Subject: Gate valve for our deposition systems

Hello,

We build ultra-high-vacuum deposition systems and need a valve that shuts the process chamber off from its pump, so that the chamber can be vented while the pump keeps running. We want a gate valve driven by compressed air, about 400 a year.

It goes between two CF200 flanges (254 mm outside, 24 M8 screws on 231.8 mm, copper gaskets). The gap in the line is 80 mm and the 200 mm bore must be entirely clear when open. Lines stand side by side, so it may be 290 mm wide at most. All free room is above: up to 850 mm overall height and, above the flanges, 100 mm along the line. Two people lift it in, so keep it under 33 kg.

The system runs at 1e-9 mbar, clean and dry. Shut, the valve must hold 1.4 bar from either side. We open it only when the pressures are within 20 mbar. We bake at 200 °C with the valve open and 150 °C with it shut, and the position signals must stay connected meanwhile. We expect 40,000 cycles before an overhaul, and the line must not be taken apart for that.

Plant air is 4.5 to 6 bar and control is 24 V DC. Each movement may take 3 s. We need separate electrical contacts for open and shut. If power fails, the valve must shut; if air fails while it is shut, it must stay shut.

We can pay 5,500 euros each. You are a vacuum-chamber shop with two certified welders, and we agreed that no single tool should cost over 10,000 euros.

Regards,
Purchasing, vacuum systems

**Design reasoning**

**What the pressures amount to**

The seal must lie just outside the 200 mm bore; I put it on a 207 mm circle, which encloses 33,700 mm². At 1.4 bar the shut gate carries 0.14 × 33,700 = 4.7 kN, from either side. At 20 mbar, opening takes 67 N to pull the gate off its seat. Under vacuum the housing carries 1 bar from outside. At 1e-9 mbar no shaft may slide through a seal into the vacuum, and no blind hole or lapped joint may trap air.

**A straight slide, because the lines stand close**

A butterfly disc would stay in the bore. A gate that swings aside needs at least 216 + 200 = 416 mm of width against the 290 allowed. So the gate slides straight up in a flat housing, 240 mm wide and 35 mm thick. The flanges, at 254 mm, are the widest part. Between housing and port face, 22.5 mm is left for each flange, enough for M8 holes 18 mm deep.

**Pressing the seal without rubbing it**

A wedge would drag the seal over the seat at each closing. Instead two 216 mm plates travel drawn together, with the seal 0.75 mm clear of the seat. Three spring curls land on the floor and halt the plates in line with the bore. The carriage between them goes on 10.2 mm and drives 24 pairs of 7 mm balls up ramps in both plates, which spread by up to 1.8 mm each. The balls are paired because one ball between two halted plates would have to slide; two roll on each other.

The rear plate braces on the rear flange. The seal stands 1.1 mm proud and a gap of 0.22 mm remains, so 0.88 mm of its 3.6 mm height is squeezed: 24%. Pressure from the seat side passes through the balls, 4.7 kN / 24 = 200 N a pair. From behind, it presses the gate onto the seat. The 6.7 mm gate then sees about 85 MPa where pockets thin it to 4.7 mm.

A metal gate seal would bake hotter, but at the 215 N/mm that my copper bonnet gasket gets it would need 140 kN round 651 mm. FKM, moulded onto the gate, suits the drive and the price. Four leaf springs, which I estimate at 27 N or more each, draw the plates in with 108 N, against the 67 N at opening.

**234 mm of travel from a 49 mm stroke**

A cylinder acting directly would need a 234 mm stroke. That adds 185 mm to the 748 mm height and breaks the 850 limit, before any longer bellows. A lever with arms of 39 and 176 mm cuts the stroke to 49 mm. Near the top the long links push sideways 101/44 = 2.3 times as hard as down, so the carriage runs on four ball bearings in tracks in the side bars.

When shut, the lever stands 3 degrees past dead centre. The ramps still slope by about 3 degrees there, so the squeezed seal pushes the carriage up and holds the lever on its stop without air. A closing spring would do the same, but would make the actuator taller.

**Two ways for air to leak in**

The stem works through an edge-welded 316L bellows, 30 mm outside and 32 to 81 mm long in use. The stem is guided on the air side.

The bonnet must come off for overhaul. A rubber ring there would let air permeate all the time, whereas the gate seal meets air only when a side is vented. So the bonnet has a silver-plated copper frame with lips 0.5 mm wide. Ten M8 screws at 22 kN press on 1,021 mm of lips and outer heels: 215 N/mm.

**Walls that must not bow onto the seal**

Between flange and top bar the wall spans 224 × 268 mm. Plain 4.76 mm plate with freely supported edges would bow in about 0.75 mm, of the seal's 0.95 mm clearance there. To bow by only 0.1 mm, plain plate would have to be 9 mm thick, which adds about 5 kg and passes 33 kg. I weld two 18 mm high ribs to each wall instead. Taken alone, the upper rib bows in 0.4 mm and sees about 145 MPa at its relief notches. 304 yields at 205 MPa cold but at only about 145 at 200 °C, so rib and wall must be worked out together for the bake before release.

**Air, heat and signals**

I estimate 1.2 to 1.6 kN for shutting. A 75 mm piston gives 0.45 × 4,418 = 1.99 kN at the lowest supply. A 63 mm one gives 1.40 kN, and a 100 mm bore leaves no wall within the 100 mm allowed. The barrel is 88 mm deep.

The actuator stands on a thin stainless neck, which I estimate at 7 K/W, to keep the barrel and its switches below 80 °C in the bake. It then passes (200 - 80) / 7 = 17 W; whether the barrel sheds that has yet to be worked out. The solenoid valve bears only 50 °C. Its M5 ports in the barrel therefore also take fittings, and it is piped apart for a bake. Without power it feeds the top of the piston and shuts the valve. A pin on the piston's rod trips one microswitch at each end of the stroke.

**Making 400 a year**

Milling the housing from solid would cut away 3 litres, about 24 kg, with a cutter over 500 mm long. Casting needs patterns and risks porosity. So the body is laser-cut plate and sawn bar with mostly straight seams, which suits two welders. The rear wall closes the box and is welded through from outside, so the bars have a rebate that leaves no lap open to vacuum. Knife edges, seat and gasket face are cut after welding.

Lever and links are laser-cut with reamed eyes; pins, studs and axles are turned. Springs are cut from hard strip and bent with large radii. The barrel is an extrusion, with the channels for its tie rods in the section. The indicator housing is milled from acetal, so it needs no mould. Balls, bearings, O-rings, screws, switches, connector and solenoid valve are bought.

**Putting it together**

The body is welded, finished and leak tested. The stem is screwed into the bellows' end piece; then end piece, bellows, cap, tube and bonnet are welded into one unit. Carriage and balls go between the plates, the leaf springs go on from behind, and this pack is pinned to the lever's long links under the bonnet. The whole unit is lowered onto its gasket. Neck, base, barrel and piston follow from above. Two set screws in the piston then fix how far the lever passes dead centre. Cover, switches, wiring and solenoid valve come last. At overhaul the unit lifts out and the body stays in the line.

Only air holds the gate up, and if it failed during an overhaul, the gate could come down and crush a hand. So the piston can be hung from the cover. Before the bonnet is loosened, air opens the valve, two M8 plugs come out of the cover, and two M6 screws kept on the base go through their holes into the piston. They hold it up with the air vented. Should 6 bar still press on it, 0.6 × 4,418 = 2.65 kN, each screw sees 1,325 / 20.1 = 66 MPa. They stay in until the bonnet is tight again; the plugs then go back with fresh sealant.

**Check against the brief**

- Ports and 80 mm gap: met, CF200 at both ends.
- Clear bore: met; the lowest curl stops 6.9 mm above it.
- Width 254 mm, height 748 mm with screw heads, 88 mm along the line above the flanges: met, without cables and air fittings. The coil's cable leaves sideways and has 19 mm to turn in.
- Mass: about 29 kg by estimate; to be weighed.
- 1e-9 mbar and both bakes: to be tested.
- 1.4 bar from either side: to be tested. The gate stays at about half its yield, or two thirds in the shut bake, but the pressure's 200 N alone presses two 7 mm balls together with about 5.4 GPa, above the 4.2 GPa usual in ball bearings, so small flats may form on them. For 4.2 GPa a pair may carry only 200 × (4.2 / 5.4)³ = 94 N, so more or larger balls must go in, and the load on the softer 316L grooves must be calculated.
- Opening at 20 mbar: on paper the springs have 108 - 67 = 41 N left for rubber that sticks to the seat; to be tested.
- 40,000 cycles: to be tested, above all the bellows and the dry pivots.
- Overhaul in the line: missed within the 850 mm given; met only if the room above can be cleared for the work. Even with the gate up, the unit must rise about 300 mm to come out, and its top then stands at 1,050 mm. With the actuator taken off first, the stem would still reach about 1,030 mm, so before release I have to ask the buyer: can 1,100 mm be cleared for an overhaul, which leaves 50 mm to bring the gate out over the body's top?
- Signals during the bake: connected; barrel temperature to be tested.
- Air at 4.5 to 6 bar: 1.99 kN against an estimated 1.6 kN; to be tested.
- 3 s: set by 1 mm orifices; to be tested.
- 24 V control, two contacts: met.
- Power failure: met while there is air. I still have to ask the buyer whether plant air outlasts a power cut; if not, the valve needs an air reservoir, which isn't in the model yet. Air failure when shut: met, as the lever rests past dead centre.
- Price and tool limit: not costed; the valve, the barrel's extrusion die and the seal's mould must be priced first. Stock plate and bar, the FKM seal, bought bearings and the milled indicator housing serve them.

Weak spots: if air fails while the valve is open, the gate's place is undefined. The solenoid valve must be moved for each bake. The bonnet gasket serves once. The squeeze changes by about 3% of the seal's height for each 0.1 mm between the seats, so both are cut on the welded body.

design.py (build123d, millimetres) builds the pieces and their assembly, and ends with product, the parts list, where each made piece names the folder of its shop programs. Its other words: bodies: what moves as one, the first standing still; joins: how the copies of a body hold; joints: a tree, each at 0 in the pose drawn; after: joints that move first; holds_by: the pair that keeps a setting, or hand, or load; stops: copies that meet at the end of a range; loops: pins that close a linkage; couples: gears, screws, belts and cables; followers: pushed along until they touch; springs: their two ends; order: each copy with the way it comes from, and how far; show: about six seconds of the product at work; stands: false if it is held, hung or bolted down; mounted: what a wall, door or bench holds; along: threaded on before the wire is fixed; yearly: how many are made in a year; spec: the ratings, loads, sizes and flows of such a product; harnesses: wires and cables with their ends, holds and runs, cut to length. Part 1 of 2:

FILE: design.py
"""UHV gate valve DN 200 CF with ball-locked gate, toggle lever, bellows feedthrough and pneumatic actuator."""
from math import acos, asin, atan2, cos, degrees, dist, radians, sin, sqrt, tan

from build123d import *


# Ports: CF200 knife-edge flanges
FLANGE_D, BORE_D, FACE_TO_FACE, FLANGE_EDGE = 254, 200, 80, 1
BOLT_CIRCLE, BOLTS, BOLT_DEPTH, BOLT_THREAD = 231.8, 24, 18, 14  # depths
RECESS_D, RECESS_DEEP, KNIFE_D, KNIFE_DEEP, KNIFE_FLANK = 222.2, 1.2, 216.9, 0.65, 20
LEAK_GROOVE_W, LEAK_GROOVE_DEEP = 5, 0.8
SEAT_MARK_R, SEAT_MARK_AT, SEAT_MARK_DEEP = 3, 9, 0.3
SPIGOT_D, SEAT_Y = 220, 12.5
PORT_Z = FLANGE_D / 2

# Welded body
BODY_W, BODY_BOTTOM, BODY_TOP, WALL_T, ROOM, BAR_T = 240, 2.5, 535, 4.76, 25.4, 7.94
WALL_Y, INSIDE_X, FLOOR_Z = ROOM / 2 + WALL_T, BODY_W / 2 - BAR_T, BODY_BOTTOM + BAR_T
TRACK_DEEP, TRACK_PLAY, TRACK_SLACK = 2, 0.2, 0.4  # play beside a roller and under it
TRACK_END, TRACK_FLARE, WALL_LEAD = 2, (1.5, 10), (1, 2)  # the track ends above the floor; lead-ins at the body's mouth
REBATE_W, REBATE_DEEP = BAR_T - WALL_T, 1  # opens the lap under the rear wall, as far as its weld reaches
RIB_W, RIB_TOPS, RIB_RELIEF_X, RIB_RELIEF = 18, (346, 427.5), 33, (20, 1.2)
UPRIGHT_X, UPRIGHT_T, UPRIGHT_H = 91, 9.53, 94.5
TOP_BAR_W, TOP_BAR_H = 19.05, 12.4

# Bonnet and neck
GASKET_T, GASKET_X, GASKET_Y, GASKET_R, HEEL_Y = 1.21, 117, 21.3, 5, 35.8  # middle lines of the lips
LIP_W, LIP_H, GASKET_LAND = 0.5, 0.15, 1
BONNET_L, BONNET_W, BONNET_T, BONNET_SINK_D, BONNET_SINK, WASHER = 249, 78, 17, 15.5, 9.7, (15, 8.4, 1.6)
SCREW_XS, DOWEL_XS, SCREW_Y = (-110, -45, 20, 77, 110), (-79, 91), 27
BONNET_Z, DRIVE_X = BODY_TOP + GASKET_T, 40
NECK_L, NECK_W, NECK_R, NECK_H, NECK_STEP = 94, 39, 12, 26, (0.5, 7)
NECK_WALL, POST_D, POST_H = 1.5, 8.5, 1.5
KEY_AF, KEY_L, KEY_ARM, KEY_BEND, KEY_X, KEY_Z = 6, 110, 20, 7, -55, 14
KEY_CLIP_X, KEY_CLIP_W, KEY_CLIP_T, KEY_CLIP_TAB, KEY_CLIP_BEND, KEY_CLIP_R, KEY_CLIP_WRAP = 3, 12, 0.38, 5, 1.6, 3.3, 150
KEY_CLIP_FLAT = NECK_STEP[0] + KEY_AF / 2 - KEY_CLIP_T - KEY_CLIP_BEND
FOOT_SCREWS = [(x, y) for x in (-41.5, 41.5) for y in (-10, 10)]
FOOT_SINK, FOOT_HOLE = 7, 10
NECK_Z = BONNET_Z + BONNET_T

# Bellows feedthrough
TUBE_D, TUBE_BORE, TUBE_L, TUBE_SEAT, TUBE_SHOULDER = 34.925, 31.725, 98, 35, 3
BELLOWS_D, BELLOWS_BORE, WELD_LIP = 30, 15, (27, 0.5, 1.5)  # lip: root, thickness, relief behind it
CAP_T, CAP_FLANGE = 4.5, 1.5
END_DISC_T, END_BOSS_D, END_BOSS_H, END_EYE, END_TONGUE = 4, 13.8, 15, 11, 19
STEM_D, STEM_STUD, STEM_SOCKET = 14, 10, (4, 4, 6)  # socket: across flats, depth, depth of its pilot hole
PLAY, BUSH_PLAY = 0.04, 0.08  # pressing a bush in closes its bore by 0.03
TUBE_Z = BONNET_Z + TUBE_SHOULDER
BELLOWS_TOP = TUBE_Z + TUBE_L + CAP_FLANGE - CAP_T

# Toggle drive
PIVOT, LEVER_L, CRANK_L, CRANK_ANGLE, LONG_LINK, SHORT_LINK = (75, 521), 176, 39, 39, 110.2, 42
LEVER_OPEN, PAST_CENTRE = 179.5, 3
LEVER_EYE_R, LEVER_BELLY_R, LINK_W, LINK_T = 9, 12, 15, 3.42
PIN_D, PIN_HEAD, BUSH_D, BUSH_L, FORK_W, BRACKET_R = 8, (11, 1.5), 10, 9.3, 16.4, 11
CLIP_GROOVE, CLIP_SLOT, PIN_END = 6, 0.75, 1.2
BRACKET_SEAT = (31, FORK_W + 0.1, 4.2), 1

# Carriage and gate
GATE_D, PLATE_T, PLATE_Y, GATE_Z = 216, 6.7, 3.95, 223
SEAL_R, SEAL_W, SEAL_DEEP, SEAL_H, SEAL_CROWN = 103.6, 5.6, 2.5, 3.6, (0.6, 0.5)
SPRING_STUDS = [(x, y) for x in (-31, 31) for y in (-65, 65)]
GUIDE_STUDS = [(x, y) for x in (-69, 69) for y in (-26, 26)]
STUD_D, STUD_HEAD_D, STUD_SINK_D, STUD_SINK = 8, 11, 14, 1.6
STUD_PLAY, STUD_PROUD, STUD_BUSH_L, STUD_HOLE, STUD_VENT = 0.3, 0.9, 6.5, 9, 1.5
GATE_POCKET_X, GATE_POCKET, GATE_POCKET_DEEP = 26, (24, 20, 3.5), 2
BALL_D, BALL_CIRCLE, BALL_ANGLES, DETENT_D = 7, 172, (7.5, 22.5, 35, 46, 57, 82), 7.938  # in each quarter, clear of the studs
SPARE_RUN, SEAT_GAP = 1.5, 0.1  # from the carriage's lowest place to the detents' crests; metal to metal at the crests
CARRIAGE_D, CARRIAGE_T, CARRIAGE_WINDOW, CARRIAGE_EDGE, CARRIAGE_NOTCH = 190, 7.6, 106, 89, (42, 4.5)
LUG_Z, EAR_R, EAR_T = 128, 9, 4.3
ROLLER_D, ROLLER_W, ROLLER_Z, AXLE_SHANK, AXLE_COLLAR = 24, 8, 92.5, 7, (11, 1)
ROLLER_X, EAR_Y = INSIDE_X + TRACK_DEEP - TRACK_SLACK - ROLLER_D / 2, CARRIAGE_T / 2 - EAR_T
ROLLERS = [(x, z) for x in (-ROLLER_X, ROLLER_X) for z in (-ROLLER_Z, ROLLER_Z)]
ROLLER_Y = EAR_Y - AXLE_COLLAR[1]
STOP_T, STOP_STEP, STOP_TOP, STOP_NOTCH, STOP_WING, CURL_R, CURL_ANGLE = 0.91, 1, 90, 103, 74, 5, 300
STOP_TABS, STOP_SCREWS = ((-62, -37), (-25, 25), (37, 62)), [(x, -101.5) for x in (-12, 0, 12)]
CURL_Z = PORT_Z - FLOOR_Z - CURL_R
LEAF_T, LEAF_W, LEAF_TIP, LEAF_ROOT, LEAF_ARM, LEAF_BEND, LEAF_R, LEAF_Y = 0.91, 18, 6, 8, 53, 1.5, 4, 7.6
LEAF_WINDOW_W, LEDGE_L = 19.4, 16
LEDGE_T = LEAF_Y - PLATE_Y - LEAF_ARM * sin(radians(LEAF_BEND))
STUD_VENT_Z = STUD_SINK - PLATE_T - PLATE_Y - LEAF_Y + STUD_HOLE - STUD_VENT / 2 - 0.1

# Actuator
BASE_L, BASE_W, BASE_R, BASE_T, VENT_D = 99, 86, 13, 14, 3.5
CYL_L, CYL_W, CYL_CORNER, CYL_H, COVER_T = 102, 88, (14, 10), 145.5, 3.5
TIE_D, TIE_STUD, TIE_FLATS, TIE_FLATS_Z, TIE_FLATS_L, CHANNEL_D, SLIT_W = 9.525, 11, 5.5, 15.5, 8, 10.2, 8
TIES = [(x, y) for x in (-36.5, 36.5) for y in (-36.5, 36.5)]
CYL_BORE, RELIEF_D, MOUTH_D, MOUTH_DEEP, COVER_SPIGOT, COVER_PAD_D, COVER_PAD = 75, 76.6, 85, 7, 5, 46, 6
PISTON_T, PISTON_WEB, PISTON_NUT_D, STEM_TOP, BAND_GROOVE, BOSS_STEP = 15, 6, 36, 14.5, (72, 8.1, 5), (72, 2.5)
PISTON_GROOVE, COVER_GROOVE, STEM_GLAND = (69, 1.6, 4.7), (82, 1.2, 2.7), (10.4, 2.1)  # root, start, width
LOCK_SCREWS, LOCK_SCREW_L, LOCK_TIP = [(0, -28), (0, 28)], 16, 2  # they land on the base and set how far the lever passes dead centre
HANGERS, HANGER_L, HANGER_DEEP, HANGER_PLUG_L = [(20, 20), (-20, -20)], 16, 9, 8  # at overhaul two screws go through the cover here and hold the piston up
HANGER_YS = (-24, 24)  # their places on the base's side, where they are kept
GUIDE_BUSH, ROD_BUSH = (STEM_D, 18, 19, 21, 1), (6, 9, 5, 11, 1)  # bore, outside, length, collar, its height
GUIDE_GLAND, ROD_GLAND, HOLLOW_D, HOLLOW_H, ROD_HOLE_DEEP = 3.4, 2.5, 37, 61, 68
AIR_D, AIR_Y, AIR_ZS, AIR_RISER_R, AIR_SEAL = 3, 16, (72.5, 93.5), 40.1, (8, 1.15)
THROTTLE_D, THROTTLE_L, THROTTLE_SUNK, PORT_DEEP, LEAD_IN = 1, 4, 5.5, 13, 0.6  # the throttles give 2 s each way
BASE_Z = NECK_Z + NECK_H
CYL_Z = BASE_Z + BASE_T
COVER_Z = CYL_Z + CYL_H

# Position indicator and solenoid valve; heights from the cylinder's foot
BOX_W, BOX_Z, BOX_H, BOX_DEEP, BOX_R, BOX_WALL, BOX_PAD = 44, 5, 87, 28, 3, 2.5, (40, 68, 4)
BOX_GROOVE_ZS, BOX_GROOVE, BOX_SINK, SOCKET_Z = (32, 62), (1.6, 20, 1), 3.5, 32
BOX_SCREWS = [(y, z) for y in (-15, 15) for z in (10, 87)]
BOX_ROOM, BOX_ROOM_DEEP, BOX_NOOK_W, BOX_NOOK_WALL = (15, 81), 25, 17, 1.8
ROD_D, ROD_X, ROD_STUD, ROD_NUT, ROD_TAIL, ROD_TAIL_D = 6, 28, 13.5, (13, 8), 4, 5  # the nut's recess and its floor
DRIVER_D, DRIVER_L, DRIVER_STUD, DRIVER_Z = 4, 28, 5, 12
SLOT_W, GUIDE_SLOT_W, SLOT_SPARE = 6, 4.3, 0.8  # the driving pin's slots in base and cylinder
SWITCH, SWITCH_Y, SWITCH_REACH, SWITCH_HOLES = (9.5, 20, 6.4), 6.5, 7.5, (5.25, 14.75)
SWITCH_LEAD = 2.2  # each roller lies so far beyond the stroke's end, and trips in its last 0.7
VALVE_W, VALVE_H, VALVE_T, VALVE_CAP_T, VALVE_Z, VALVE_PORT_ZS = 33, 33.5, 18.5, 2, 65.5, (75.5, 91.5)
VALVE_SCREWS, VALVE_CAP_SCREWS = [(5, 83), (28, 83)], [(7, 94.5), (7, 68.5), (28, 68.5)]
COIL, COIL_PLUG = (19, 22, 26.5), (15.5, 37, 15.5)

# Wiring of the indicator; depths from the cylinder's face
SWITCH_TAGS, TAG, TAG_EYE = {"COM": 18, "NO": 10, "NC": 2}, (2.5, 0.6, 3), 1.2  # solder tags, along the switch from its roller's end
SOCKET_SHANK, CONTACT_CIRCLE, CUP = 7, 9, (1.8, 1.2, 3)  # solder cup: outside, bore, length
P_CLIP_BORE, P_CLIP_W, P_CLIP_T, P_CLIP_REACH, P_CLIP_TAIL = 3, 6.4, 0.8, 6.5, 3.5
P_CLIP_Y, P_CLIP_Z = 7.5, 45  # their screws, one on each side of the driving pin's slot
STANDOFF_AF, STANDOFF_H, STANDOFF_STUD, STANDOFF_HOLE = 5.5, 10, 6, 7
BOX_LEDGE_W, BOX_LEDGE_DEEP, BOX_LEDGE_HOLE = 9, 20, 9
LEAD, LEAD_AMPS = "AWG24 PTFE", 1.2
SHUT_LEADS, OPEN_LEADS, SERVICE_LOOP, SOCKET_LEADS = 18, 47, 78, 24  # free lengths; the loop lets the housing stand 45 off, or open out beside the switches


def polar(centre, radius, angle):
    return centre[0] + radius * cos(radians(angle)), centre[1] + radius * sin(radians(angle))


def heading(a, b):
    return degrees(atan2(b[1] - a[1], b[0] - a[0]))


def lever_angle(gate_z):
    """The lever's direction when the carriage's middle stands at that height."""
    lug = (0, gate_z + LUG_Z)
    span = dist(PIVOT, lug)
    return heading(PIVOT, lug) % 360 - degrees(acos((LEVER_L**2 + span**2 - LONG_LINK**2) / (2 * LEVER_L * span)))


def linkage(angle):
    """The pins (x, z) at the stem's eye, the crank, the lever's tip and the carriage's lug."""
    crank, tip = polar(PIVOT, CRANK_L, angle - CRANK_ANGLE), polar(PIVOT, LEVER_L, angle)
    eye = DRIVE_X, crank[1] + sqrt(SHORT_LINK**2 - (crank[0] - DRIVE_X) ** 2)
    return eye, crank, tip, (0, tip[1] - sqrt(LONG_LINK**2 - tip[0] ** 2))


DEAD_CENTRE = 180 + degrees(acos(PIVOT[0] / (LEVER_L + LONG_LINK)))
LEVER_NOW, LEVER_SHUT = lever_angle(GATE_Z), DEAD_CENTRE + PAST_CENTRE
EYE, CRANK, TIP, LUG = linkage(LEVER_NOW)
TO_OPEN, TO_SHUT = (linkage(a)[0][1] - EYE[1] for a in (LEVER_OPEN, LEVER_SHUT))
STROKE = TO_OPEN - TO_SHUT
OVERRUN = PORT_Z + LUG_Z - linkage(DEAD_CENTRE)[3][1]  # the carriage goes on this far after the gate has halted
LIFT = SEAT_Y - SEAT_GAP / 2 - PLATE_Y - PLATE_T  # of each plate, with the balls on their crests
PISTON_Z = COVER_Z - COVER_PAD - PISTON_T - TO_OPEN
END_Z = EYE[1] + END_EYE + END_DISC_T
BELLOWS_L, STEM_L = BELLOWS_TOP - END_Z, PISTON_Z - END_Z - END_BOSS_H
BOSS_TOP = PISTON_Z + TO_SHUT - LOCK_TIP - BASE_Z
BOSS_GROOVE = (71, BOSS_TOP - 7, 3.4)
ROD_L, SLOT_L = PISTON_Z + TO_SHUT - CYL_Z - DRIVER_Z, STROKE + DRIVER_D + 2 * SLOT_SPARE
RELIEF_H = DRIVER_Z + (STROKE + SLOT_L) / 2 + 0.2
BALLS = [polar((0, OVERRUN), BALL_CIRCLE / 2, side + way * a) for side in (0, 180) for way in (1, -1) for a in BALL_ANGLES]  # centred on the gate when it is locked
BALL_PAIRS = len(BALLS)
BOLT_HOLES = [polar((0, 0), BOLT_CIRCLE / 2, (k + 0.5) * 360 / BOLTS) for k in range(BOLTS)]
BONNET_SCREWS = [(x, y) for y in (-SCREW_Y, SCREW_Y) for x in SCREW_XS]
LEVER_EYES = [(0, 0), polar((0, 0), CRANK_L, -CRANK_ANGLE), (LEVER_L, 0)]
AIR_RISER = (sqrt(AIR_RISER_R**2 - AIR_Y**2), AIR_Y)
SWITCH_PLACES = [(1, DRIVER_Z - SWITCH_LEAD), (-1, DRIVER_Z + STROKE + SWITCH_LEAD)]  # side and height of each roller: shut, open
SWITCH_SCREWS = [(s * (SWITCH_Y + 7), z + s * (SWITCH_REACH + h)) for s, z in SWITCH_PLACES for h in SWITCH_HOLES]
STANDOFF_PLACE, LEDGE_PLACE = (P_CLIP_Y, P_CLIP_Z), (-P_CLIP_Y, P_CLIP_Z)
P_CLIP_R = P_CLIP_BORE / 2 + P_CLIP_T
LEADS_DEEP, LOOP_TOP = STANDOFF_H + P_CLIP_R, BOX_ROOM[1] - 5
CONTACTS = {str(n): polar((0, 0), CONTACT_CIRCLE / 2, 120 - 60 * n) for n in range(1, 7)}  # clockwise from the key, seen from outside
ON_FOOT, ON_HEAD = (Align.CENTER, Align.CENTER, Align.MIN), (Align.CENTER, Align.CENTER, Align.MAX)


def turned(*points):
    """Revolves a half section of (radius, z) points about z."""
    with BuildPart() as body:
        with BuildSketch(Plane.XZ):
            Polygon(*points, align=None)
        revolve(axis=Axis.Z)
    return body.part


def groove(radius, root_d, start, width):
    """The points of a seal groove in a rising half section."""
    return (radius, start), (root_d / 2, start), (root_d / 2, start + width), (radius, start + width)


def kinks(sketch):
    """The corners of a sketch at which its edges are not tangent."""
    ways = lambda v: [e.tangent_at(t) for e in sketch.edges() for t in (0, 1) if (e @ t - v.center()).length < 1e-4]
    return [v for v in sketch.vertices() if len(w := ways(v)) == 2 and w[0].cross(w[1]).length > 0.05]


def taper(a, ra, b, rb):
    """A face round two circles."""
    way, lean = heading(a, b), degrees(acos((ra - rb) / dist(a, b)))
    with BuildSketch() as face:
        Polygon(polar(a, ra, way - lean), polar(b, rb, way - lean), polar(b, rb, way + lean), polar(a, ra, way + lean), align=None)
        for centre, radius in ((a, ra), (b, rb)):
            with Locations(centre):
                Circle(radius)
    return face.sketch


# ---------------------------------------------------------------- body
def wall_lead():
    """Section (y, z) of the lead-in at the wall's top, over which the gate's seal passes"""
    top, (wide, high) = BODY_TOP - PORT_Z, WALL_LEAD
    return [(top - 2 * high, -wide), (top + high, -wide), (top + high, 2 * wide)]


def make_wall():
    with BuildPart() as wall:
        with BuildSketch():
            with Locations((0, BODY_BOTTOM - PORT_Z)):
                Rectangle(BODY_W, BODY_TOP - BODY_BOTTOM, align=(Align.CENTER, Align.MIN))
            Circle(SPIGOT_D / 2 + 0.15, mode=Mode.SUBTRACT)
        extrude(amount=WALL_T)
        with BuildSketch(Plane.YZ):
            Polygon(*wall_lead(), align=None)
        extrude(amount=GATE_D / 2, both=True, mode=Mode.SUBTRACT)
    return wall.part


def track():
    """Corners (y, z) of a roller track, from its blind end above the floor to its flared mouth"""
    middle, half, top, (flare, run) = ROLLER_Y - ROLLER_W / 2, ROLLER_W / 2 + TRACK_PLAY, BODY_TOP - BODY_BOTTOM, TRACK_FLARE
    flank = [(half, BAR_T + TRACK_END), (half, top - run), (half + 2 * flare, top + run)]
    return [(middle + y, z) for y, z in flank] + [(middle - y, z) for y, z in flank[::-1]]


def rebate(hand):
    """Corners (z, x) of a side bar's rebate, which ends with that of the floor bar"""
    low, high = BAR_T - REBATE_W, BODY_TOP - BODY_BOTTOM + BAR_T
    return [(low, hand * REBATE_W), (low, -hand * BAR_T), (high, -hand * BAR_T), (high, hand * REBATE_W)]


def side_bar(hand):
    with BuildPart() as bar:
        with Locations((hand * BAR_T / 2, 0)):
            Box(BAR_T, ROOM, BODY_TOP - BODY_BOTTOM, align=ON_FOOT)
        with BuildSketch(Plane.YZ) as way:
            Polygon(*track(), align=None)
            fillet(way.vertices().group_by(Axis.Y)[0], 4)
        extrude(amount=TRACK_DEEP, both=True, mode=Mode.SUBTRACT)
        with BuildSketch(Plane.ZX.offset(ROOM / 2)) as lap:
            Polygon(*rebate(hand), align=None)
            fillet(lap.vertices(), 3)
        extrude(amount=REBATE_DEEP, both=True, mode=Mode.SUBTRACT)
    return bar.part


def make_side_bar():
    return side_bar(1)


def make_left_side_bar():
    return side_bar(-1)


def make_floor_bar():
    with BuildPart() as bar:
        Box(2 * INSIDE_X, ROOM, BAR_T, align=ON_FOOT)
        with Locations((0, ROOM / 2, BAR_T)):  # rebate
            Box(BODY_W, 2 * REBATE_DEEP, 2 * REBATE_W, mode=Mode.SUBTRACT)
    return bar.part


def knife_edge():
    """CF200 gasket recess, from its wall inward: flank, tip and floor."""
    wall, tip, slope = RECESS_D / 2, KNIFE_D / 2, tan(radians(KNIFE_FLANK))
    return [(wall, 0), (wall, -KNIFE_DEEP - (wall - tip) * slope), (tip, -KNIFE_DEEP), (tip - (RECESS_DEEP - KNIFE_DEEP) * slope, -RECESS_DEEP)]


def make_port_flange():
    rim, bore, back, seat = FLANGE_D / 2, BORE_D / 2, WALL_Y - FACE_TO_FACE / 2, SEAT_Y - FACE_TO_FACE / 2
    with BuildPart() as flange:
        add(turned((bore, seat + 0.4), (bore + 0.4, seat), (SPIGOT_D / 2, seat), (SPIGOT_D / 2, back), (rim, back), (rim, -FLANGE_EDGE),
                   (rim - FLANGE_EDGE, 0), *knife_edge(), (bore + 0.4, -RECESS_DEEP), (bore, -RECESS_DEEP - 0.4)))
        with Locations(*BOLT_HOLES):  # CF200: 24 x M8, blind
            Hole(4, BOLT_DEPTH)
        with PolarLocations(RECESS_D / 2 - 1, 2, 90):  # leak-check grooves
            Box(FLANGE_D, LEAK_GROOVE_W, LEAK_GROOVE_DEEP, align=(Align.MIN, Align.CENTER, Align.MAX), mode=Mode.SUBTRACT)
    return flange.part


def seat_mark():
    with BuildSketch() as mark:
        RegularPolygon(SEAT_MARK_R, 3, rotation=-90)
        fillet(mark.vertices(), 0.7)
    return mark.sketch


def make_seat_flange():
    """The port that the gate seals on; a triangle in its rim tells it from the other."""
    with BuildPart() as flange:
        add(make_port_flange())
        with BuildSketch(Plane.YZ.offset(FLANGE_D / 2) * Pos(0, -SEAT_MARK_AT)):
            add(seat_mark())
        extrude(amount=-SEAT_MARK_DEEP, mode=Mode.SUBTRACT)
    return flange.part


def make_rib():
    with BuildPart() as rib:
        with BuildSketch():
            Rectangle(BODY_W, RIB_W, align=(Align.CENTER, Align.MIN))
            with GridLocations(2 * RIB_RELIEF_X, 0, 2, 1):  # vents between the stitch welds
                SlotOverall(RIB_RELIEF[0], 2 * RIB_RELIEF[1], mode=Mode.SUBTRACT)
        extrude(amount=BAR_T)
    return rib.part


def make_upright():
    with BuildPart() as upright:
        Box(RIB_W, UPRIGHT_H, UPRIGHT_T, align=ON_FOOT)
        with Locations((0, 0, UPRIGHT_T)):  # M8, to lift or prop the valve
            CounterSinkHole(4, 4.5, counter_sink_angle=90)
    return upright.part


def top_bar(dowels):
    with BuildPart() as bar:
        Box(BODY_W, TOP_BAR_W, TOP_BAR_H, align=ON_HEAD)
        for xs, d in ((SCREW_XS, 8), (dowels, 5.98)):  # M8; press fit for the locating pins
            for x in xs:
                with Locations((x, 0)):
                    Hole(d / 2)
    return bar.part


def make_front_bar():
    return top_bar(())


def make_rear_bar():
    return top_bar(DOWEL_XS)


# ---------------------------------------------------------------- bonnet and feedthrough
def lip_line(by):
    """The gasket's sealing line, moved outward by so much."""
    with BuildSketch() as line:
        RectangleRounded(2 * (GASKET_X + by), 2 * (GASKET_Y + by), GASKET_R + by)
    return line.sketch


def gasket_blank():
    with BuildSketch() as blank:
        Rectangle(2 * (GASKET_X + 2 * GASKET_LAND), 2 * HEEL_Y + LIP_W)
        add(lip_line(-LIP_W / 2 - GASKET_LAND), mode=Mode.SUBTRACT)
        for places, d in ((BONNET_SCREWS, 9), ([(x, SCREW_Y) for x in DOWEL_XS], 6.3)):
            with Locations(*places):
                Circle(d / 2, mode=Mode.SUBTRACT)
    return blank.sketch


def make_bonnet_gasket():
    """Silver-plated soft copper with a lip on each side, which bears 215 N/mm (430 MPa) between lapped faces.
    Heels outside the screws keep the top bars from tipping"""
    with BuildPart() as gasket:
        with BuildSketch():
            add(lip_line(LIP_W / 2))
            add(lip_line(-LIP_W / 2), mode=Mode.SUBTRACT)
            with GridLocations(0, 2 * HEEL_Y, 1, 2):
                Rectangle(2 * (GASKET_X + 2 * GASKET_LAND), LIP_W)
        extrude(amount=GASKET_T)
        with BuildSketch(Plane.XY.offset(LIP_H)):
            add(gasket_blank())
        extrude(amount=GASKET_T - 2 * LIP_H)
    return gasket.part


def make_bonnet():
    with BuildPart() as bonnet:
        Box(BONNET_L, BONNET_W, BONNET_T, align=ON_HEAD)
        with Locations(*BONNET_SCREWS):
            CounterBoreHole(4.5, BONNET_SINK_D / 2, BONNET_SINK)
        with Locations(*[(x, SCREW_Y) for x in DOWEL_XS]):
            Hole(3.1)
        with Locations((DRIVE_X, 0)):
            CounterBoreHole(TUBE_BORE / 2, TUBE_SEAT / 2, BONNET_T - TUBE_SHOULDER)  # the tube's seam lies up in the bore
            with Locations(*FOOT_SCREWS):  # M5, blind, on the air side
                Hole(2.5, FOOT_HOLE)
        with BuildSketch(Plane.XY.offset(-BONNET_T)):  # squares the bracket
            with Locations((PIVOT[0], 0)):
                RectangleRounded(*BRACKET_SEAT[0])
        extrude(amount=BRACKET_SEAT[1], mode=Mode.SUBTRACT)
    return bonnet.part


def neck_outline(inward):
    with BuildSketch() as outline:
        RectangleRounded(NECK_L - 2 * inward, NECK_W - 2 * inward, NECK_R - inward)
    return outline.sketch


def neck_room():
    with BuildSketch() as room:
        add(neck_outline(NECK_WALL))
        with Locations(*FOOT_SCREWS):
            Circle(POST_D / 2, mode=Mode.SUBTRACT)
        offset(amount=-4.2)  # rounds the corners beside the posts
        offset(amount=4.2)
    return room.sketch


def make_neck():
    """A thin stainless shell that touches bonnet and base only with four posts, and so keeps the bake's heat from the actuator."""
    step, head = NECK_STEP
    with BuildPart() as neck:
        for inward, low, high in ((0, POST_H, NECK_H - head), (step, NECK_H - head, NECK_H - POST_H)):
            with BuildSketch(Plane.XY.offset(low)):
                add(neck_outline(inward))
            extrude(amount=high - low)
        extrude(neck_room(), amount=NECK_H, dir=(0, 0, 1), mode=Mode.SUBTRACT)
        with Locations(*FOOT_SCREWS):
            Cylinder(POST_D / 2, NECK_H, align=ON_FOOT)
            Hole(2.75)
    return neck.part


def make_key_clip():
    """Its curl is drawn closer than the key's corners, and presses the key to the neck."""
    t, bend = KEY_CLIP_T, KEY_CLIP_BEND
    with BuildPart() as clip:
        Box(KEY_CLIP_W, KEY_CLIP_TAB, t, align=(Align.CENTER, Align.MIN, Align.MIN))
        revolve(clip.faces().sort_by(Axis.Y)[0], Axis((0, 0, t + bend), (-1, 0, 0)), 90)
        extrude(clip.faces().sort_by(Axis.Z)[-1], amount=KEY_CLIP_FLAT)
        revolve(clip.faces().sort_by(Axis.Z)[-1], Axis((0, -t - bend - KEY_CLIP_R, t + bend + KEY_CLIP_FLAT), (1, 0, 0)), KEY_CLIP_WRAP)
    return clip.part


def ring(outside, bore, height):
    with BuildPart() as body:
        Cylinder(outside / 2, height, align=ON_FOOT)
        Hole(bore / 2)
    return body.part


def make_bellows_tube():
    return ring(TUBE_D, TUBE_BORE, TUBE_L)


def make_bellows():
    return ring(BELLOWS_D, BELLOWS_BORE, BELLOWS_L)


def make_bellows_cap():
    rim, hole, lip, (root, thick, relief) = TUBE_BORE / 2 - 0.03, BELLOWS_BORE / 2, BELLOWS_D / 2, WELD_LIP
    seat = CAP_T - CAP_FLANGE
    return turned((hole, 0), (lip, 0), *groove(lip, root, thick, relief)[:3], (rim, thick + relief), (rim, seat), (TUBE_D / 2, seat), (TUBE_D / 2, CAP_T), (hole, CAP_T))


def make_end_piece():
    r, bottom, (root, thick, relief) = BELLOWS_D / 2, -END_DISC_T - END_TONGUE, WELD_LIP
    with BuildPart() as end:
        add(turned((0, bottom), (r, bottom), *groove(r, root, -thick - relief, relief), (r, 0), (0, 0)))
        with Locations((0, 0, -END_DISC_T)):
            with GridLocations(0, BAR_T + BELLOWS_D, 1, 2):  # leaves a tongue between the short links
                Box(2 * BELLOWS_D, BELLOWS_D, END_TONGUE, align=ON_HEAD, mode=Mode.SUBTRACT)
        Cylinder(END_BOSS_D / 2, END_BOSS_H, align=ON_FOOT)
        with Locations((0, 0, END_BOSS_H)):  # M8, blind, on the air side
            Hole(4, END_BOSS_H)
        with Locations(Plane.XZ.shift_origin((0, 0, -END_DISC_T - END_EYE))):
            Hole(BUSH_D / 2)
    return end.part


def make_stem():
    """M8 into the end piece, tightened before the bellows goes on. A key in its socket holds it while the piston's nut is turned."""
    r, top, (flats, deep, pilot) = (STEM_D - BUSH_PLAY) / 2, STEM_L + STEM_TOP, STEM_SOCKET
    with BuildPart() as stem:
        add(turned((0, -STEM_STUD), (3.2, -STEM_STUD), (4, 0.8 - STEM_STUD), (4, -2), (3.1, -2), (3.1, 0), (r, 0), (r, STEM_L - 1),
                   (r - 0.3, STEM_L), (4, STEM_L), (4, top - 0.8), (3.2, top), (0, top)))
        with Locations((0, 0, top)):
            Hole(flats / 2 + 0.05, pilot)
        with BuildSketch(Plane.XY.offset(top)):
            RegularPolygon(flats / 2, 6, major_radius=False)
        extrude(amount=-deep, mode=Mode.SUBTRACT)
    return stem.part


# ---------------------------------------------------------------- toggle drive
def make_bracket():
    with BuildPart() as bracket:
        with BuildSketch():
            Circle(BRACKET_R)
            Rectangle(2 * BRACKET_R, BONNET_Z + BRACKET_SEAT[1] - PIVOT[1], align=(Align.CENTER, Align.MIN))
        extrude(amount=FORK_W / 2, both=True)
        Box(4 * BRACKET_R, 2 * BRACKET_R, FORK_W - 2 * LINK_T, mode=Mode.SUBTRACT)
        Hole(PIN_D / 2)
    return bracket.part


def make_lever():
    pivot, crank, tip = LEVER_EYES
    belly = (crank[0], 0)
    with BuildPart() as lever:
        with BuildSketch() as outline:
            add(taper(pivot, LEVER_EYE_R, belly, LEVER_BELLY_R))
            add(taper(belly, LEVER_BELLY_R, tip, LEVER_EYE_R))
            add(taper(belly, LEVER_EYE_R, crank, LEVER_EYE_R))
            fillet(kinks(outline.sketch), 4)
        extrude(amount=BAR_T)
        with Locations(*LEVER_EYES):
            Hole(BUSH_D / 2)
    return lever.part


def link(length):
    with BuildPart() as bar:
        with BuildSketch():
            with Locations((length / 2, 0)):
                SlotCenterToCenter(length, LINK_W)
        extrude(amount=LINK_T)
        with Locations((0, 0), (length, 0)):
            Hole(PIN_D / 2)
    return bar.part


def make_short_link():
    return link(SHORT_LINK)


def make_long_link():
    return link(LONG_LINK)


def clip_end(radius, start):
    """The end of a pin's half section, with the groove for a DIN 6799 clip."""
    end = start + CLIP_SLOT + PIN_END
    return *groove(radius, CLIP_GROOVE, start, CLIP_SLOT), (radius, end - 0.3), (radius - 0.3, end), (0, end)


def make_pivot_pin():
    """Pressed into the eye under its head, so that it turns only in the bronze bush."""
    r, seat, head, high = (PIN_D - BUSH_PLAY) / 2, PIN_D / 2 + 0.02, PIN_HEAD[0] / 2, PIN_HEAD[1]
    return turned((0, -high), (head, -high), (head, 0), (seat, 0), (seat, LINK_T - 0.3), (r, LINK_T), *clip_end(r, FORK_W + 0.1))


def make_pivot_bush():
    return ring(BUSH_D + 0.04, PIN_D, BUSH_L)


# ---------------------------------------------------------------- carriage and gate
def make_carriage():
    beam = CARRIAGE_EDGE - EAR_R
    with BuildPart() as carriage:
        with BuildSketch() as outline:
            with Locations((0, OVERRUN)):
                Circle(CARRIAGE_D / 2)
            with GridLocations(0, 2 * beam, 1, 2):
                SlotCenterToCenter(2 * ROLLER_X, 2 * EAR_R)
            with GridLocations(2 * ROLLER_X, beam + ROLLER_Z, 2, 2):
                SlotCenterToCenter(ROLLER_Z - beam, 2 * EAR_R, rotation=90)
            add(taper((0, beam - EAR_R), 3 * EAR_R, (0, LUG_Z), LEVER_EYE_R + 1))
            with Locations((0, -CARRIAGE_EDGE)):  # clears the stop's screws
                Rectangle(CARRIAGE_NOTCH[0], 2 * CARRIAGE_NOTCH[1], mode=Mode.SUBTRACT)
            fillet(kinks(outline.sketch), 2)
            with Locations((0, (OVERRUN + SPARE_RUN) / 2)):
                Circle(CARRIAGE_WINDOW / 2, mode=Mode.SUBTRACT)
            with Locations(*[(x, y + (OVERRUN + SPARE_RUN) / 2) for x, y in SPRING_STUDS + GUIDE_STUDS]):
                SlotCenterToCenter(OVERRUN + SPARE_RUN, STUD_D + 2, rotation=90, mode=Mode.SUBTRACT)
        extrude(amount=CARRIAGE_T)
        with Locations(*BALLS):  # ball retainers
            Hole(BALL_D / 2 + 0.05)
        with Locations((0, LUG_Z)):
            Hole(BUSH_D / 2)
        with Locations(*[(x, y, CARRIAGE_T) for x, y in ROLLERS]):
            CounterBoreHole(AXLE_SHANK / 2, ROLLER_D / 2 + 1.5, CARRIAGE_T - EAR_T)
    return carriage.part


def make_roller_axle():
    shank, collar, high, r = AXLE_SHANK / 2 + 0.02, AXLE_COLLAR[0] / 2, AXLE_COLLAR[1], PIN_D / 2
    return turned((0, 0.1 - EAR_T), (shank - 0.3, 0.1 - EAR_T), (shank, 0.6 - EAR_T), (shank, 0), (collar, 0), (collar, high), (r, high),
                  *clip_end(r, high + ROLLER_W))


def detent_arch():
    """Centre (y, z) and radius of the arc that a detent follows beside its ball, and the angle from its crest to its deep end."""
    run = OVERRUN + SPARE_RUN
    radius = (run**2 + LIFT**2) / (2 * LIFT)
    return (-run, BALL_D / 2 - PLATE_Y - LIFT + radius), radius + (DETENT_D - BALL_D) / 2, degrees(asin(run / radius))


def detent_plate():
    """A disc with a detent for each ball in its inner face: 18 degrees at first and 3 where the gate is locked, so that the seal
    holds the lever on its stop. The grooves fit the balls closely, and harden as they are run in"""
    centre, radius, deep = detent_arch()
    with BuildPart() as detent:
        with BuildSketch(Plane.XZ) as section:
            with Locations((0, -radius)):
                Circle(DETENT_D / 2)
        revolve(axis=Axis.X, revolution_arc=deep)
        end = split(section.sketch, bisect_by=Plane.XY.offset(-radius), mode=Mode.PRIVATE)
        cap = revolve(end, Axis((0, 0, -radius), (1, 0, 0)), 180, mode=Mode.PRIVATE)
        add([cap, Rot(deep, 0, 0) * mirror(cap, Plane.XZ, mode=Mode.PRIVATE)])  # round ends
    with BuildPart() as plate:
        Cylinder(GATE_D / 2, PLATE_T, align=ON_FOOT)
        with Locations(*BALLS):
            add(Pos(0, *centre) * detent.part, mode=Mode.SUBTRACT)
    return plate.part


def make_gate():
    with BuildPart() as gate:
        add(detent_plate())
        with BuildSketch(Plane.XY.offset(PLATE_T)):
            Circle(SEAL_R + SEAL_W / 2)
            Circle(SEAL_R - SEAL_W / 2, mode=Mode.SUBTRACT)
        extrude(amount=-SEAL_DEEP, mode=Mode.SUBTRACT)
        with BuildSketch(Plane.XY.offset(PLATE_T)):
            with GridLocations(2 * GATE_POCKET_X, 0, 2, 1):
                RectangleRounded(*GATE_POCKET)
        extrude(amount=-GATE_POCKET_DEEP, mode=Mode.SUBTRACT)
        with Locations(*[(x, y, PLATE_T) for x, y in SPRING_STUDS + GUIDE_STUDS]):
            CounterBoreHole(STUD_D / 2, STUD_SINK_D / 2, STUD_SINK)
    return gate.part


def make_gate_seal():
    """Vulcanised into the gate's groove; squeezed by 24% when the gate is locked."""
    half, crown, shoulder = SEAL_W / 2, SEAL_CROWN[0], SEAL_H - SEAL_CROWN[1]
    with BuildPart() as seal:
        with BuildSketch(Plane.XZ):
            with BuildLine():
                Polyline((SEAL_R - crown, shoulder), (SEAL_R - half, 0), (SEAL_R + half, 0), (SEAL_R + crown, shoulder))
                ThreePointArc((SEAL_R + crown, shoulder), (SEAL_R, SEAL_H), (SEAL_R - crown, shoulder))
            make_face()
        revolve(axis=Axis.Z)
    return seal.part


def stud(end_y):
    """Its head is welded vacuum-tight to the gate."""
    r, head, length = (STUD_D - PLAY) / 2, STUD_HEAD_D / 2, end_y + PLATE_Y + PLATE_T - STUD_SINK
    return turned((0, -length), (r - 0.3, -length), (r, 0.3 - length), (r, 0), (head, 0), (head, 0.5), (head - 3, STUD_SINK - 0.1), (0, STUD_SINK - 0.1))


def make_guide_stud():
    return stud(PLATE_Y + PLATE_T + STUD_PROUD)


def make_spring_stud():
    with BuildPart() as body:
        add(stud(LEAF_Y))
        with Locations(body.faces().sort_by(Axis.Z)[0]):  # M4, blind
            Hole(2, STUD_HOLE)
        with Locations(Plane.YZ.shift_origin((0, 0, STUD_VENT_Z))):  # vents it
            Hole(STUD_VENT / 2)
    return body.part


def make_stud_bush():
    """Bronze, for a guide stud to slide in"""
    return ring(BUSH_D + 0.04, STUD_D + STUD_PLAY, STUD_BUSH_L)


def make_counter_plate():
    with BuildPart() as plate:
        add(detent_plate())
        with Locations((0, -STOP_TOP)):  # seat of the stop spring
            Box(GATE_D, GATE_D, STOP_STEP, align=(Align.CENTER, Align.MAX, Align.MIN), mode=Mode.SUBTRACT)
        x, y = SPRING_STUDS[-1]
        with BuildSketch(Plane.XY.offset(LEDGE_T)):  # beds of the leaf springs
            with GridLocations(2 * x, 0, 2, 1):
                SlotCenterToCenter(2 * y, LEAF_WINDOW_W, rotation=90)
        extrude(amount=PLATE_T, mode=Mode.SUBTRACT)
        with BuildSketch():  # windows, with a ledge between them
            with GridLocations(2 * x, y + (LEDGE_L + LEAF_WINDOW_W) / 2, 2, 2):
                SlotCenterToCenter(y - (LEDGE_L + LEAF_WINDOW_W) / 2, LEAF_WINDOW_W, rotation=90)
        extrude(amount=PLATE_T, mode=Mode.SUBTRACT)
        with Locations(*GUIDE_STUDS):
            Hole(BUSH_D / 2)
        with Locations(*STOP_SCREWS):  # M4
            Hole(2)
    return plate.part


def stop_outline(tab_end):
    """The stop spring in the flat, with its tabs running down to tab_end."""
    with BuildSketch() as outline:
        outer = STOP_TABS[-1][1]
        Polygon((-STOP_WING, -STOP_TOP), (-outer, 4 - CURL_Z), (-outer, tab_end), (outer, tab_end), (outer, 4 - CURL_Z), (STOP_WING, -STOP_TOP), align=None)
        for (_, left), (right, _) in zip(STOP_TABS, STOP_TABS[1:]):
            with Locations(((left + right) / 2, -STOP_NOTCH)):
                RectangleRounded(right - left, GATE_D, 2, align=(Align.CENTER, Align.MAX), mode=Mode.SUBTRACT)
        with Locations(*STOP_SCREWS):
            Circle(2.2, mode=Mode.SUBTRACT)
    return outline.sketch


def make_stop_spring():
    """Its three curls land on the body's floor and halt the plates in line with the bore."""
    with BuildPart() as stop:
        extrude(stop_outline(-CURL_Z), amount=STOP_T, dir=(0, 0, 1))
        revolve(stop.faces().group_by(Axis.Y)[0], Axis((0, -CURL_Z, CURL_R), (-1, 0, 0)), CURL_ANGLE)
    return stop.part


def leaf_outline(length):
    with BuildSketch() as outline:
        Circle(LEAF_W / 2)
        split(bisect_by=Plane.XZ, keep=Keep.BOTTOM)
        half = [(LEAF_W / 2, 0), (LEAF_W / 2, -LEAF_ROOT - 2), (LEAF_TIP / 2, -length)]
        Polygon(*[(-x, y) for x, y in half], *half[::-1], align=None)
        Circle(2.2, mode=Mode.SUBTRACT)
    return outline.sketch


def make_leaf_spring():
    """Screwed to a stud of the gate and bent further than it sits:
    its tip presses on the counter plate's ledge with 27 to 39 N. Four pull the seal clear against 30 mbar"""
    with BuildPart() as leaf:
        with BuildSketch(), Locations((0, -LEAF_ROOT)):
            Rectangle(LEAF_W, LEAF_ROOT + LEAF_W, align=(Align.CENTER, Align.MIN))
        extrude(amount=LEAF_T)
        revolve(leaf.faces().sort_by(Axis.Y)[0], Axis((0, -LEAF_ROOT, -LEAF_R), (1, 0, 0)), LEAF_BEND)
        extrude(leaf.faces().sort_by(Axis.Y)[0], amount=LEAF_ARM + 1)
        extrude(leaf_outline(LEAF_ROOT + LEAF_ARM), amount=LEAF_R, both=True, mode=Mode.INTERSECT)
    return leaf.part


# ---------------------------------------------------------------- actuator
def make_base():
    r, slot_z, step_r, step_z = CYL_BORE / 2 - 0.1, BASE_T + DRIVER_Z + STROKE / 2, BOSS_STEP[0] / 2, BOSS_TOP - BOSS_STEP[1]
    with BuildPart() as base:
        with BuildSketch():
            RectangleRounded(BASE_L, BASE_W, BASE_R)
        extrude(amount=BASE_T)
        add(turned((0, BASE_T), (r, BASE_T), *groove(r, *BOSS_GROOVE), (r, step_z), (step_r, step_z), (step_r, BOSS_TOP), (0, BOSS_TOP)))
        Cylinder(HOLLOW_D / 2, HOLLOW_H, align=ON_FOOT, mode=Mode.SUBTRACT)
        with Locations((0, 0, BOSS_TOP)):
            CounterBoreHole(STEM_D / 2 + 0.25, GUIDE_BUSH[1] / 2, GUIDE_BUSH[2] + GUIDE_GLAND)
        with Locations((-ROD_X, 0, BOSS_TOP)):
            CounterBoreHole(ROD_D / 2 + 0.25, ROD_BUSH[1] / 2, ROD_BUSH[2] + ROD_GLAND, ROD_HOLE_DEEP)
        with BuildSketch(Plane.YZ.offset(-ROD_X)):  # way out for the driving pin
            with Locations((0, slot_z)):
                SlotOverall(SLOT_L, SLOT_W, rotation=90)
        extrude(amount=-r, mode=Mode.SUBTRACT)
        with Locations(*[(x, y, BASE_T) for x, y in FOOT_SCREWS]):
            CounterBoreHole(2.75, 4.75, FOOT_SINK)
        with Locations(*TIES):  # M6
            Hole(3)
        with Locations(Plane.XZ.offset(BASE_W / 2).shift_origin((0, -BASE_W / 2, BASE_T / 2))):  # vents the bellows; leak-check hole
            Hole(VENT_D / 2, BASE_W / 2)
        with Locations(*[Plane.YZ.offset(BASE_L / 2) * Pos(y, BASE_T / 2) for y in HANGER_YS]):  # M6, blind, keeps the hanger screws
            Hole(3, HANGER_L + 2)
    return base.part


def collar_bush(bore, outside, length, collar, high):
    r = outside / 2 + 0.02
    return turned((bore / 2, -length), (r - 0.3, -length), (r, 1 - length), (r, 0), (collar / 2, 0), (collar / 2, high), (bore / 2, high))


def make_guide_bush():
    return collar_bush(*GUIDE_BUSH)


def make_rod_bush():
    return collar_bush(*ROD_BUSH)


def make_piston():
    r = CYL_BORE / 2 - 0.2
    with BuildPart() as piston:
        add(turned((0, 0), (r - 0.3, 0), (r, 0.5), *groove(r, *PISTON_GROOVE), *groove(r, *BAND_GROOVE), (r, PISTON_T), (0, PISTON_T)))
        with Locations((0, 0, PISTON_T)):
            CounterBoreHole(4.05, PISTON_NUT_D / 2, PISTON_T - PISTON_WEB)
        Cylinder(STEM_GLAND[0] / 2, STEM_GLAND[1], align=ON_FOOT, mode=Mode.SUBTRACT)
        with Locations((-ROD_X, 0, PISTON_T)):  # M4
            CounterBoreHole(2, ROD_NUT[0] / 2, PISTON_T - ROD_NUT[1])
        with Locations(*LOCK_SCREWS):  # M6
            Hole(3)
        with Locations(*[(x, y, PISTON_T) for x, y in HANGERS]):  # M6, blind, for the hanger screws
            Hole(3, HANGER_DEEP)
    return piston.part


def barrel_outline():
    """The section of the barrel and the outline of its cover."""
    x, y, (dx, dy) = CYL_L / 2, CYL_W / 2, CYL_CORNER
    with BuildSketch() as outline:
        Polygon((x, dy - y), (x, y - dy), (x - dx, y), (dx - x, y), (-x, y - dy), (-x, dy - y), (dx - x, -y), (x - dx, -y), align=None)
        fillet(outline.vertices(), 2)
    return outline.sketch


def cylinder_section(bore):
    with BuildSketch() as section:
        add(barrel_outline())
        Circle(bore / 2, mode=Mode.SUBTRACT)
        for tie in TIES:  # slit channels for the tie rods
            with Locations(Location(tie, heading((0, 0), tie))):
                Circle(CHANNEL_D / 2, mode=Mode.SUBTRACT)
                Rectangle(2 * CHANNEL_D, SLIT_W, align=(Align.MIN, Align.CENTER), mode=Mode.SUBTRACT)
    return section.sketch


def relief():
    """The bore is wider than the base's seal as far as the driving pin's slot reaches"""
    return (RELIEF_D / 2 + 0.3, 0), (RELIEF_D / 2, 0.6), (RELIEF_D / 2, RELIEF_H), (CYL_BORE / 2, RELIEF_H + 1.8)

def make_cylinder():
    right, left = Plane.YZ.offset(CYL_L / 2), Plane((-CYL_L / 2, 0, 0), x_dir=(0, -1, 0), z_dir=(-1, 0, 0))
    bore, mouth, step, lead = CYL_BORE / 2, MOUTH_D / 2, CYL_H - MOUTH_DEEP, LEAD_IN / tan(radians(30))
    with BuildPart() as cylinder:
        extrude(cylinder_section(CYL_BORE), amount=CYL_H, dir=(0, 0, 1))
        add(turned((0, 0), *relief(), (bore, step - lead), (bore + LEAD_IN, step), (mouth, step),
                   (mouth, CYL_H - lead), (mouth + LEAD_IN, CYL_H), (0, CYL_H)), mode=Mode.SUBTRACT)  # mouth, and lead-ins for the seals
        with Locations((*AIR_RISER, CYL_H)):  # air to the top of the piston
            Hole(AIR_D / 2, CYL_H - AIR_ZS[1] + 1)
        for z, depth in zip(AIR_ZS, (CYL_L / 4, CYL_L / 2 - AIR_RISER[0])):
            with Locations(right * Pos(AIR_Y, z)):
                CounterBoreHole(AIR_D / 2, AIR_SEAL[0] / 2, AIR_SEAL[1], depth)
                Hole(2.5, PORT_DEEP)  # M5: the throttle, and over it a fitting when the solenoid valve stands apart for a bake
        for face, places, d, depth in ((right, VALVE_SCREWS, 3, 8), (left, [*BOX_SCREWS, STANDOFF_PLACE], 3, 10), (left, SWITCH_SCREWS, 2, 6)):  # M3, M2
            with Locations(*[face * Pos(*p) for p in places]):
                Hole(d / 2, depth)
        with BuildSketch(left):  # guides the driving pin
            with Locations((0, DRIVER_Z + STROKE / 2)):
                SlotOverall(SLOT_L, GUIDE_SLOT_W, rotation=90)
        extrude(amount=-CYL_L / 4, mode=Mode.SUBTRACT)
    return cylinder.part


def make_tie_rod():
    """M6 into the base, tapped M6 for the cover's screw."""
    r, top = TIE_D / 2, CYL_H - 0.5
    with BuildPart() as rod:
        add(turned((0, -TIE_STUD), (2.3, -TIE_STUD), (3, 0.7 - TIE_STUD), (3, -2), (2.3, -2), (2.3, 0), (r, 0), (r, top), (0, top)))
        with Locations((0, 0, top)):
            Hole(3, 15)
        with Locations((0, 0, TIE_FLATS_Z)):  # spanner flats
            with GridLocations(0, TIE_FLATS + TIE_D, 1, 2):
                Box(2 * TIE_D, TIE_D, TIE_FLATS_L, align=ON_FOOT, mode=Mode.SUBTRACT)
    return rod.part


def make_cover():
    r, pad, (root, start, width) = MOUTH_D / 2 - 0.1, COVER_PAD_D / 2, COVER_GROOVE
    with BuildPart() as cover:
        extrude(barrel_outline(), amount=COVER_T, dir=(0, 0, 1))
        add(turned((0, -COVER_PAD), (pad, -COVER_PAD), (pad, -COVER_SPIGOT), (r - 0.3, -COVER_SPIGOT), (r, 0.5 - COVER_SPIGOT),
                   *groove(r, root, -start - width, width), (r, 0), (0, 0)))  # the pad stops the piston
        with Locations(*TIES):
            Hole(3.3)
        with Locations(*HANGERS):  # M8 for the plugs; the hanger screws pass freely
            Hole(4)
    return cover.part


# ---------------------------------------------------------------- position indicator
def make_indicator_rod():
    """M4 through the piston, with thread sealant: it is turned until its cross hole faces the slot, then locked by a nut.
    It keeps the piston from turning, and its thin tail passes the seal without touching"""
    r, tail, end, waist = (ROD_D - BUSH_PLAY) / 2, ROD_TAIL_D / 2, -ROD_L - ROD_TAIL, DRIVER_D / 2 + 0.3 - ROD_L
    with BuildPart() as rod:
        add(turned((0, end), (tail - 0.4, end), (tail, end + 0.4), (tail, waist), (r, waist + 1.2), (r, -2), (1.5, -2), (1.5, -0.5), (2, -0.5),
                   (2, ROD_STUD - 0.5), (1.5, ROD_STUD), (0, ROD_STUD)))
        with Locations(Plane.YZ.shift_origin((0, 0, -ROD_L))):  # M3
            Hole(1.5)
        with Locations((0, 0, ROD_STUD)):  # screwdriver slot, in line with the cross hole
            Box(ROD_D, 1.2, 1, align=ON_HEAD, mode=Mode.SUBTRACT)
    return rod.part


def make_driving_pin():
    """M3 into the indicator rod, with thread locker"""
    r = DRIVER_D / 2
    with BuildPart() as pin:
        add(turned((0, -DRIVER_STUD), (1.1, -DRIVER_STUD), (1.5, 0.4 - DRIVER_STUD), (1.5, -1.5), (1.15, -1.5), (1.15, 0), (r, 0), (r, DRIVER_L), (0, DRIVER_L)))
        with Locations((0, 0, DRIVER_L)):  # screwdriver slot
            Box(1.2, 2 * DRIVER_D, 1, align=ON_HEAD, mode=Mode.SUBTRACT)
    return pin.part


def box_room():
    with BuildSketch() as room:
        with Locations((0, BOX_ROOM[0])):
            Rectangle(BOX_W - 2 * BOX_WALL, BOX_ROOM[1] - BOX_ROOM[0], align=(Align.CENTER, Align.MIN))
        with Locations((0, BOX_Z + BOX_NOOK_WALL)):
            Rectangle(BOX_NOOK_W, BOX_ROOM[0], align=(Align.CENTER, Align.MIN))
        fillet(room.vertices(), 3.5)
    return room.sketch


def box_floor():
    """The room's deepest part, which leaves a ledge for the cable clip"""
    with BuildSketch() as floor:
        add(box_room())
        with Locations((-P_CLIP_Y - BOX_W / 2, P_CLIP_Z)):
            SlotCenterToCenter(BOX_W, BOX_LEDGE_W, mode=Mode.SUBTRACT)
        fillet(floor.vertices().group_by(Axis.X)[0].sort_by(Axis.Y)[1:-1], 3.5)
    return floor.sketch


def make_indicator_housing():
    middle, (pad_w, pad_h, pad_t) = BOX_Z + BOX_H / 2, BOX_PAD
    with BuildPart() as housing:
        with BuildSketch():
            with Locations((0, middle)):
                RectangleRounded(BOX_W, BOX_H, BOX_R)
        extrude(amount=BOX_DEEP)
        with BuildSketch(Plane.XY.offset(BOX_DEEP)):
            with Locations((0, middle)):
                RectangleRounded(pad_w, pad_h, BOX_R)
        extrude(amount=pad_t)
        extrude(box_room(), amount=BOX_LEDGE_DEEP, dir=(0, 0, 1), mode=Mode.SUBTRACT)
        extrude(box_floor(), amount=BOX_ROOM_DEEP, dir=(0, 0, 1), mode=Mode.SUBTRACT)
        with Locations(Pos(*LEDGE_PLACE, BOX_LEDGE_DEEP) * Rot(0, 180, 0)):  # M3, blind
            Hole(1.5, BOX_LEDGE_HOLE)
        with Locations(*[(y, z, BOX_DEEP) for y, z in BOX_SCREWS]):
            CounterBoreHole(1.7, 3, BOX_SINK)
        with Locations((0, SOCKET_Z)):  # M16 x 1.5 for the socket
            Hole(8)
        with Locations(*[(s * BOX_W / 2, z, 0) for s in (-1, 1) for z in BOX_GROOVE_ZS]):  # grip grooves
            Box(2 * BOX_GROOVE[2], BOX_GROOVE[0], BOX_GROOVE[1], align=ON_FOOT, mode=Mode.SUBTRACT)
    return housing.part


# ---------------------------------------------------------------- bought parts
def cap_screw(d, length):
    """ISO 4762"""
    head, key = {2: (3.8, 1.5), 3: (5.5, 2.5), 5: (8.5, 4), 6: (10, 5), 8: (13, 6)}[d]
    with BuildPart() as screw:
        add(turned((0, -length), (0.4 * d, -length), (d / 2, 0.1 * d - length), (d / 2, 0), (head / 2, 0), (head / 2, 0.9 * d), (head / 2 - 0.1 * d, d), (0, d)))
        with BuildSketch(Plane.XY.offset(d)):
            RegularPolygon(key / 2, 6, major_radius=False)
        extrude(amount=-0.55 * d, mode=Mode.SUBTRACT)
    return screw.part


def make_button_screw():
    """ISO 7380 M4x6"""
    with BuildPart() as screw:
        add(turned((0, -6), (1.6, -6), (2, -5.5), (2, 0), (3.8, 0), (3.8, 0.35), (3.45, 0.9), (2.6, 1.7), (1.6, 2.2), (0, 2.2)))
        with BuildSketch(Plane.XY.offset(2.2)):
            RegularPolygon(1.25, 6, major_radius=False)
        extrude(amount=-1.3, mode=Mode.SUBTRACT)
    return screw.part


def nut(d, flats, high):
    """ISO 4032"""
    with BuildPart() as body:
        with BuildSketch():
            RegularPolygon(flats / 2, 6, major_radius=False)
            Circle(d / 2, mode=Mode.SUBTRACT)
        extrude(amount=high)
    return body.part
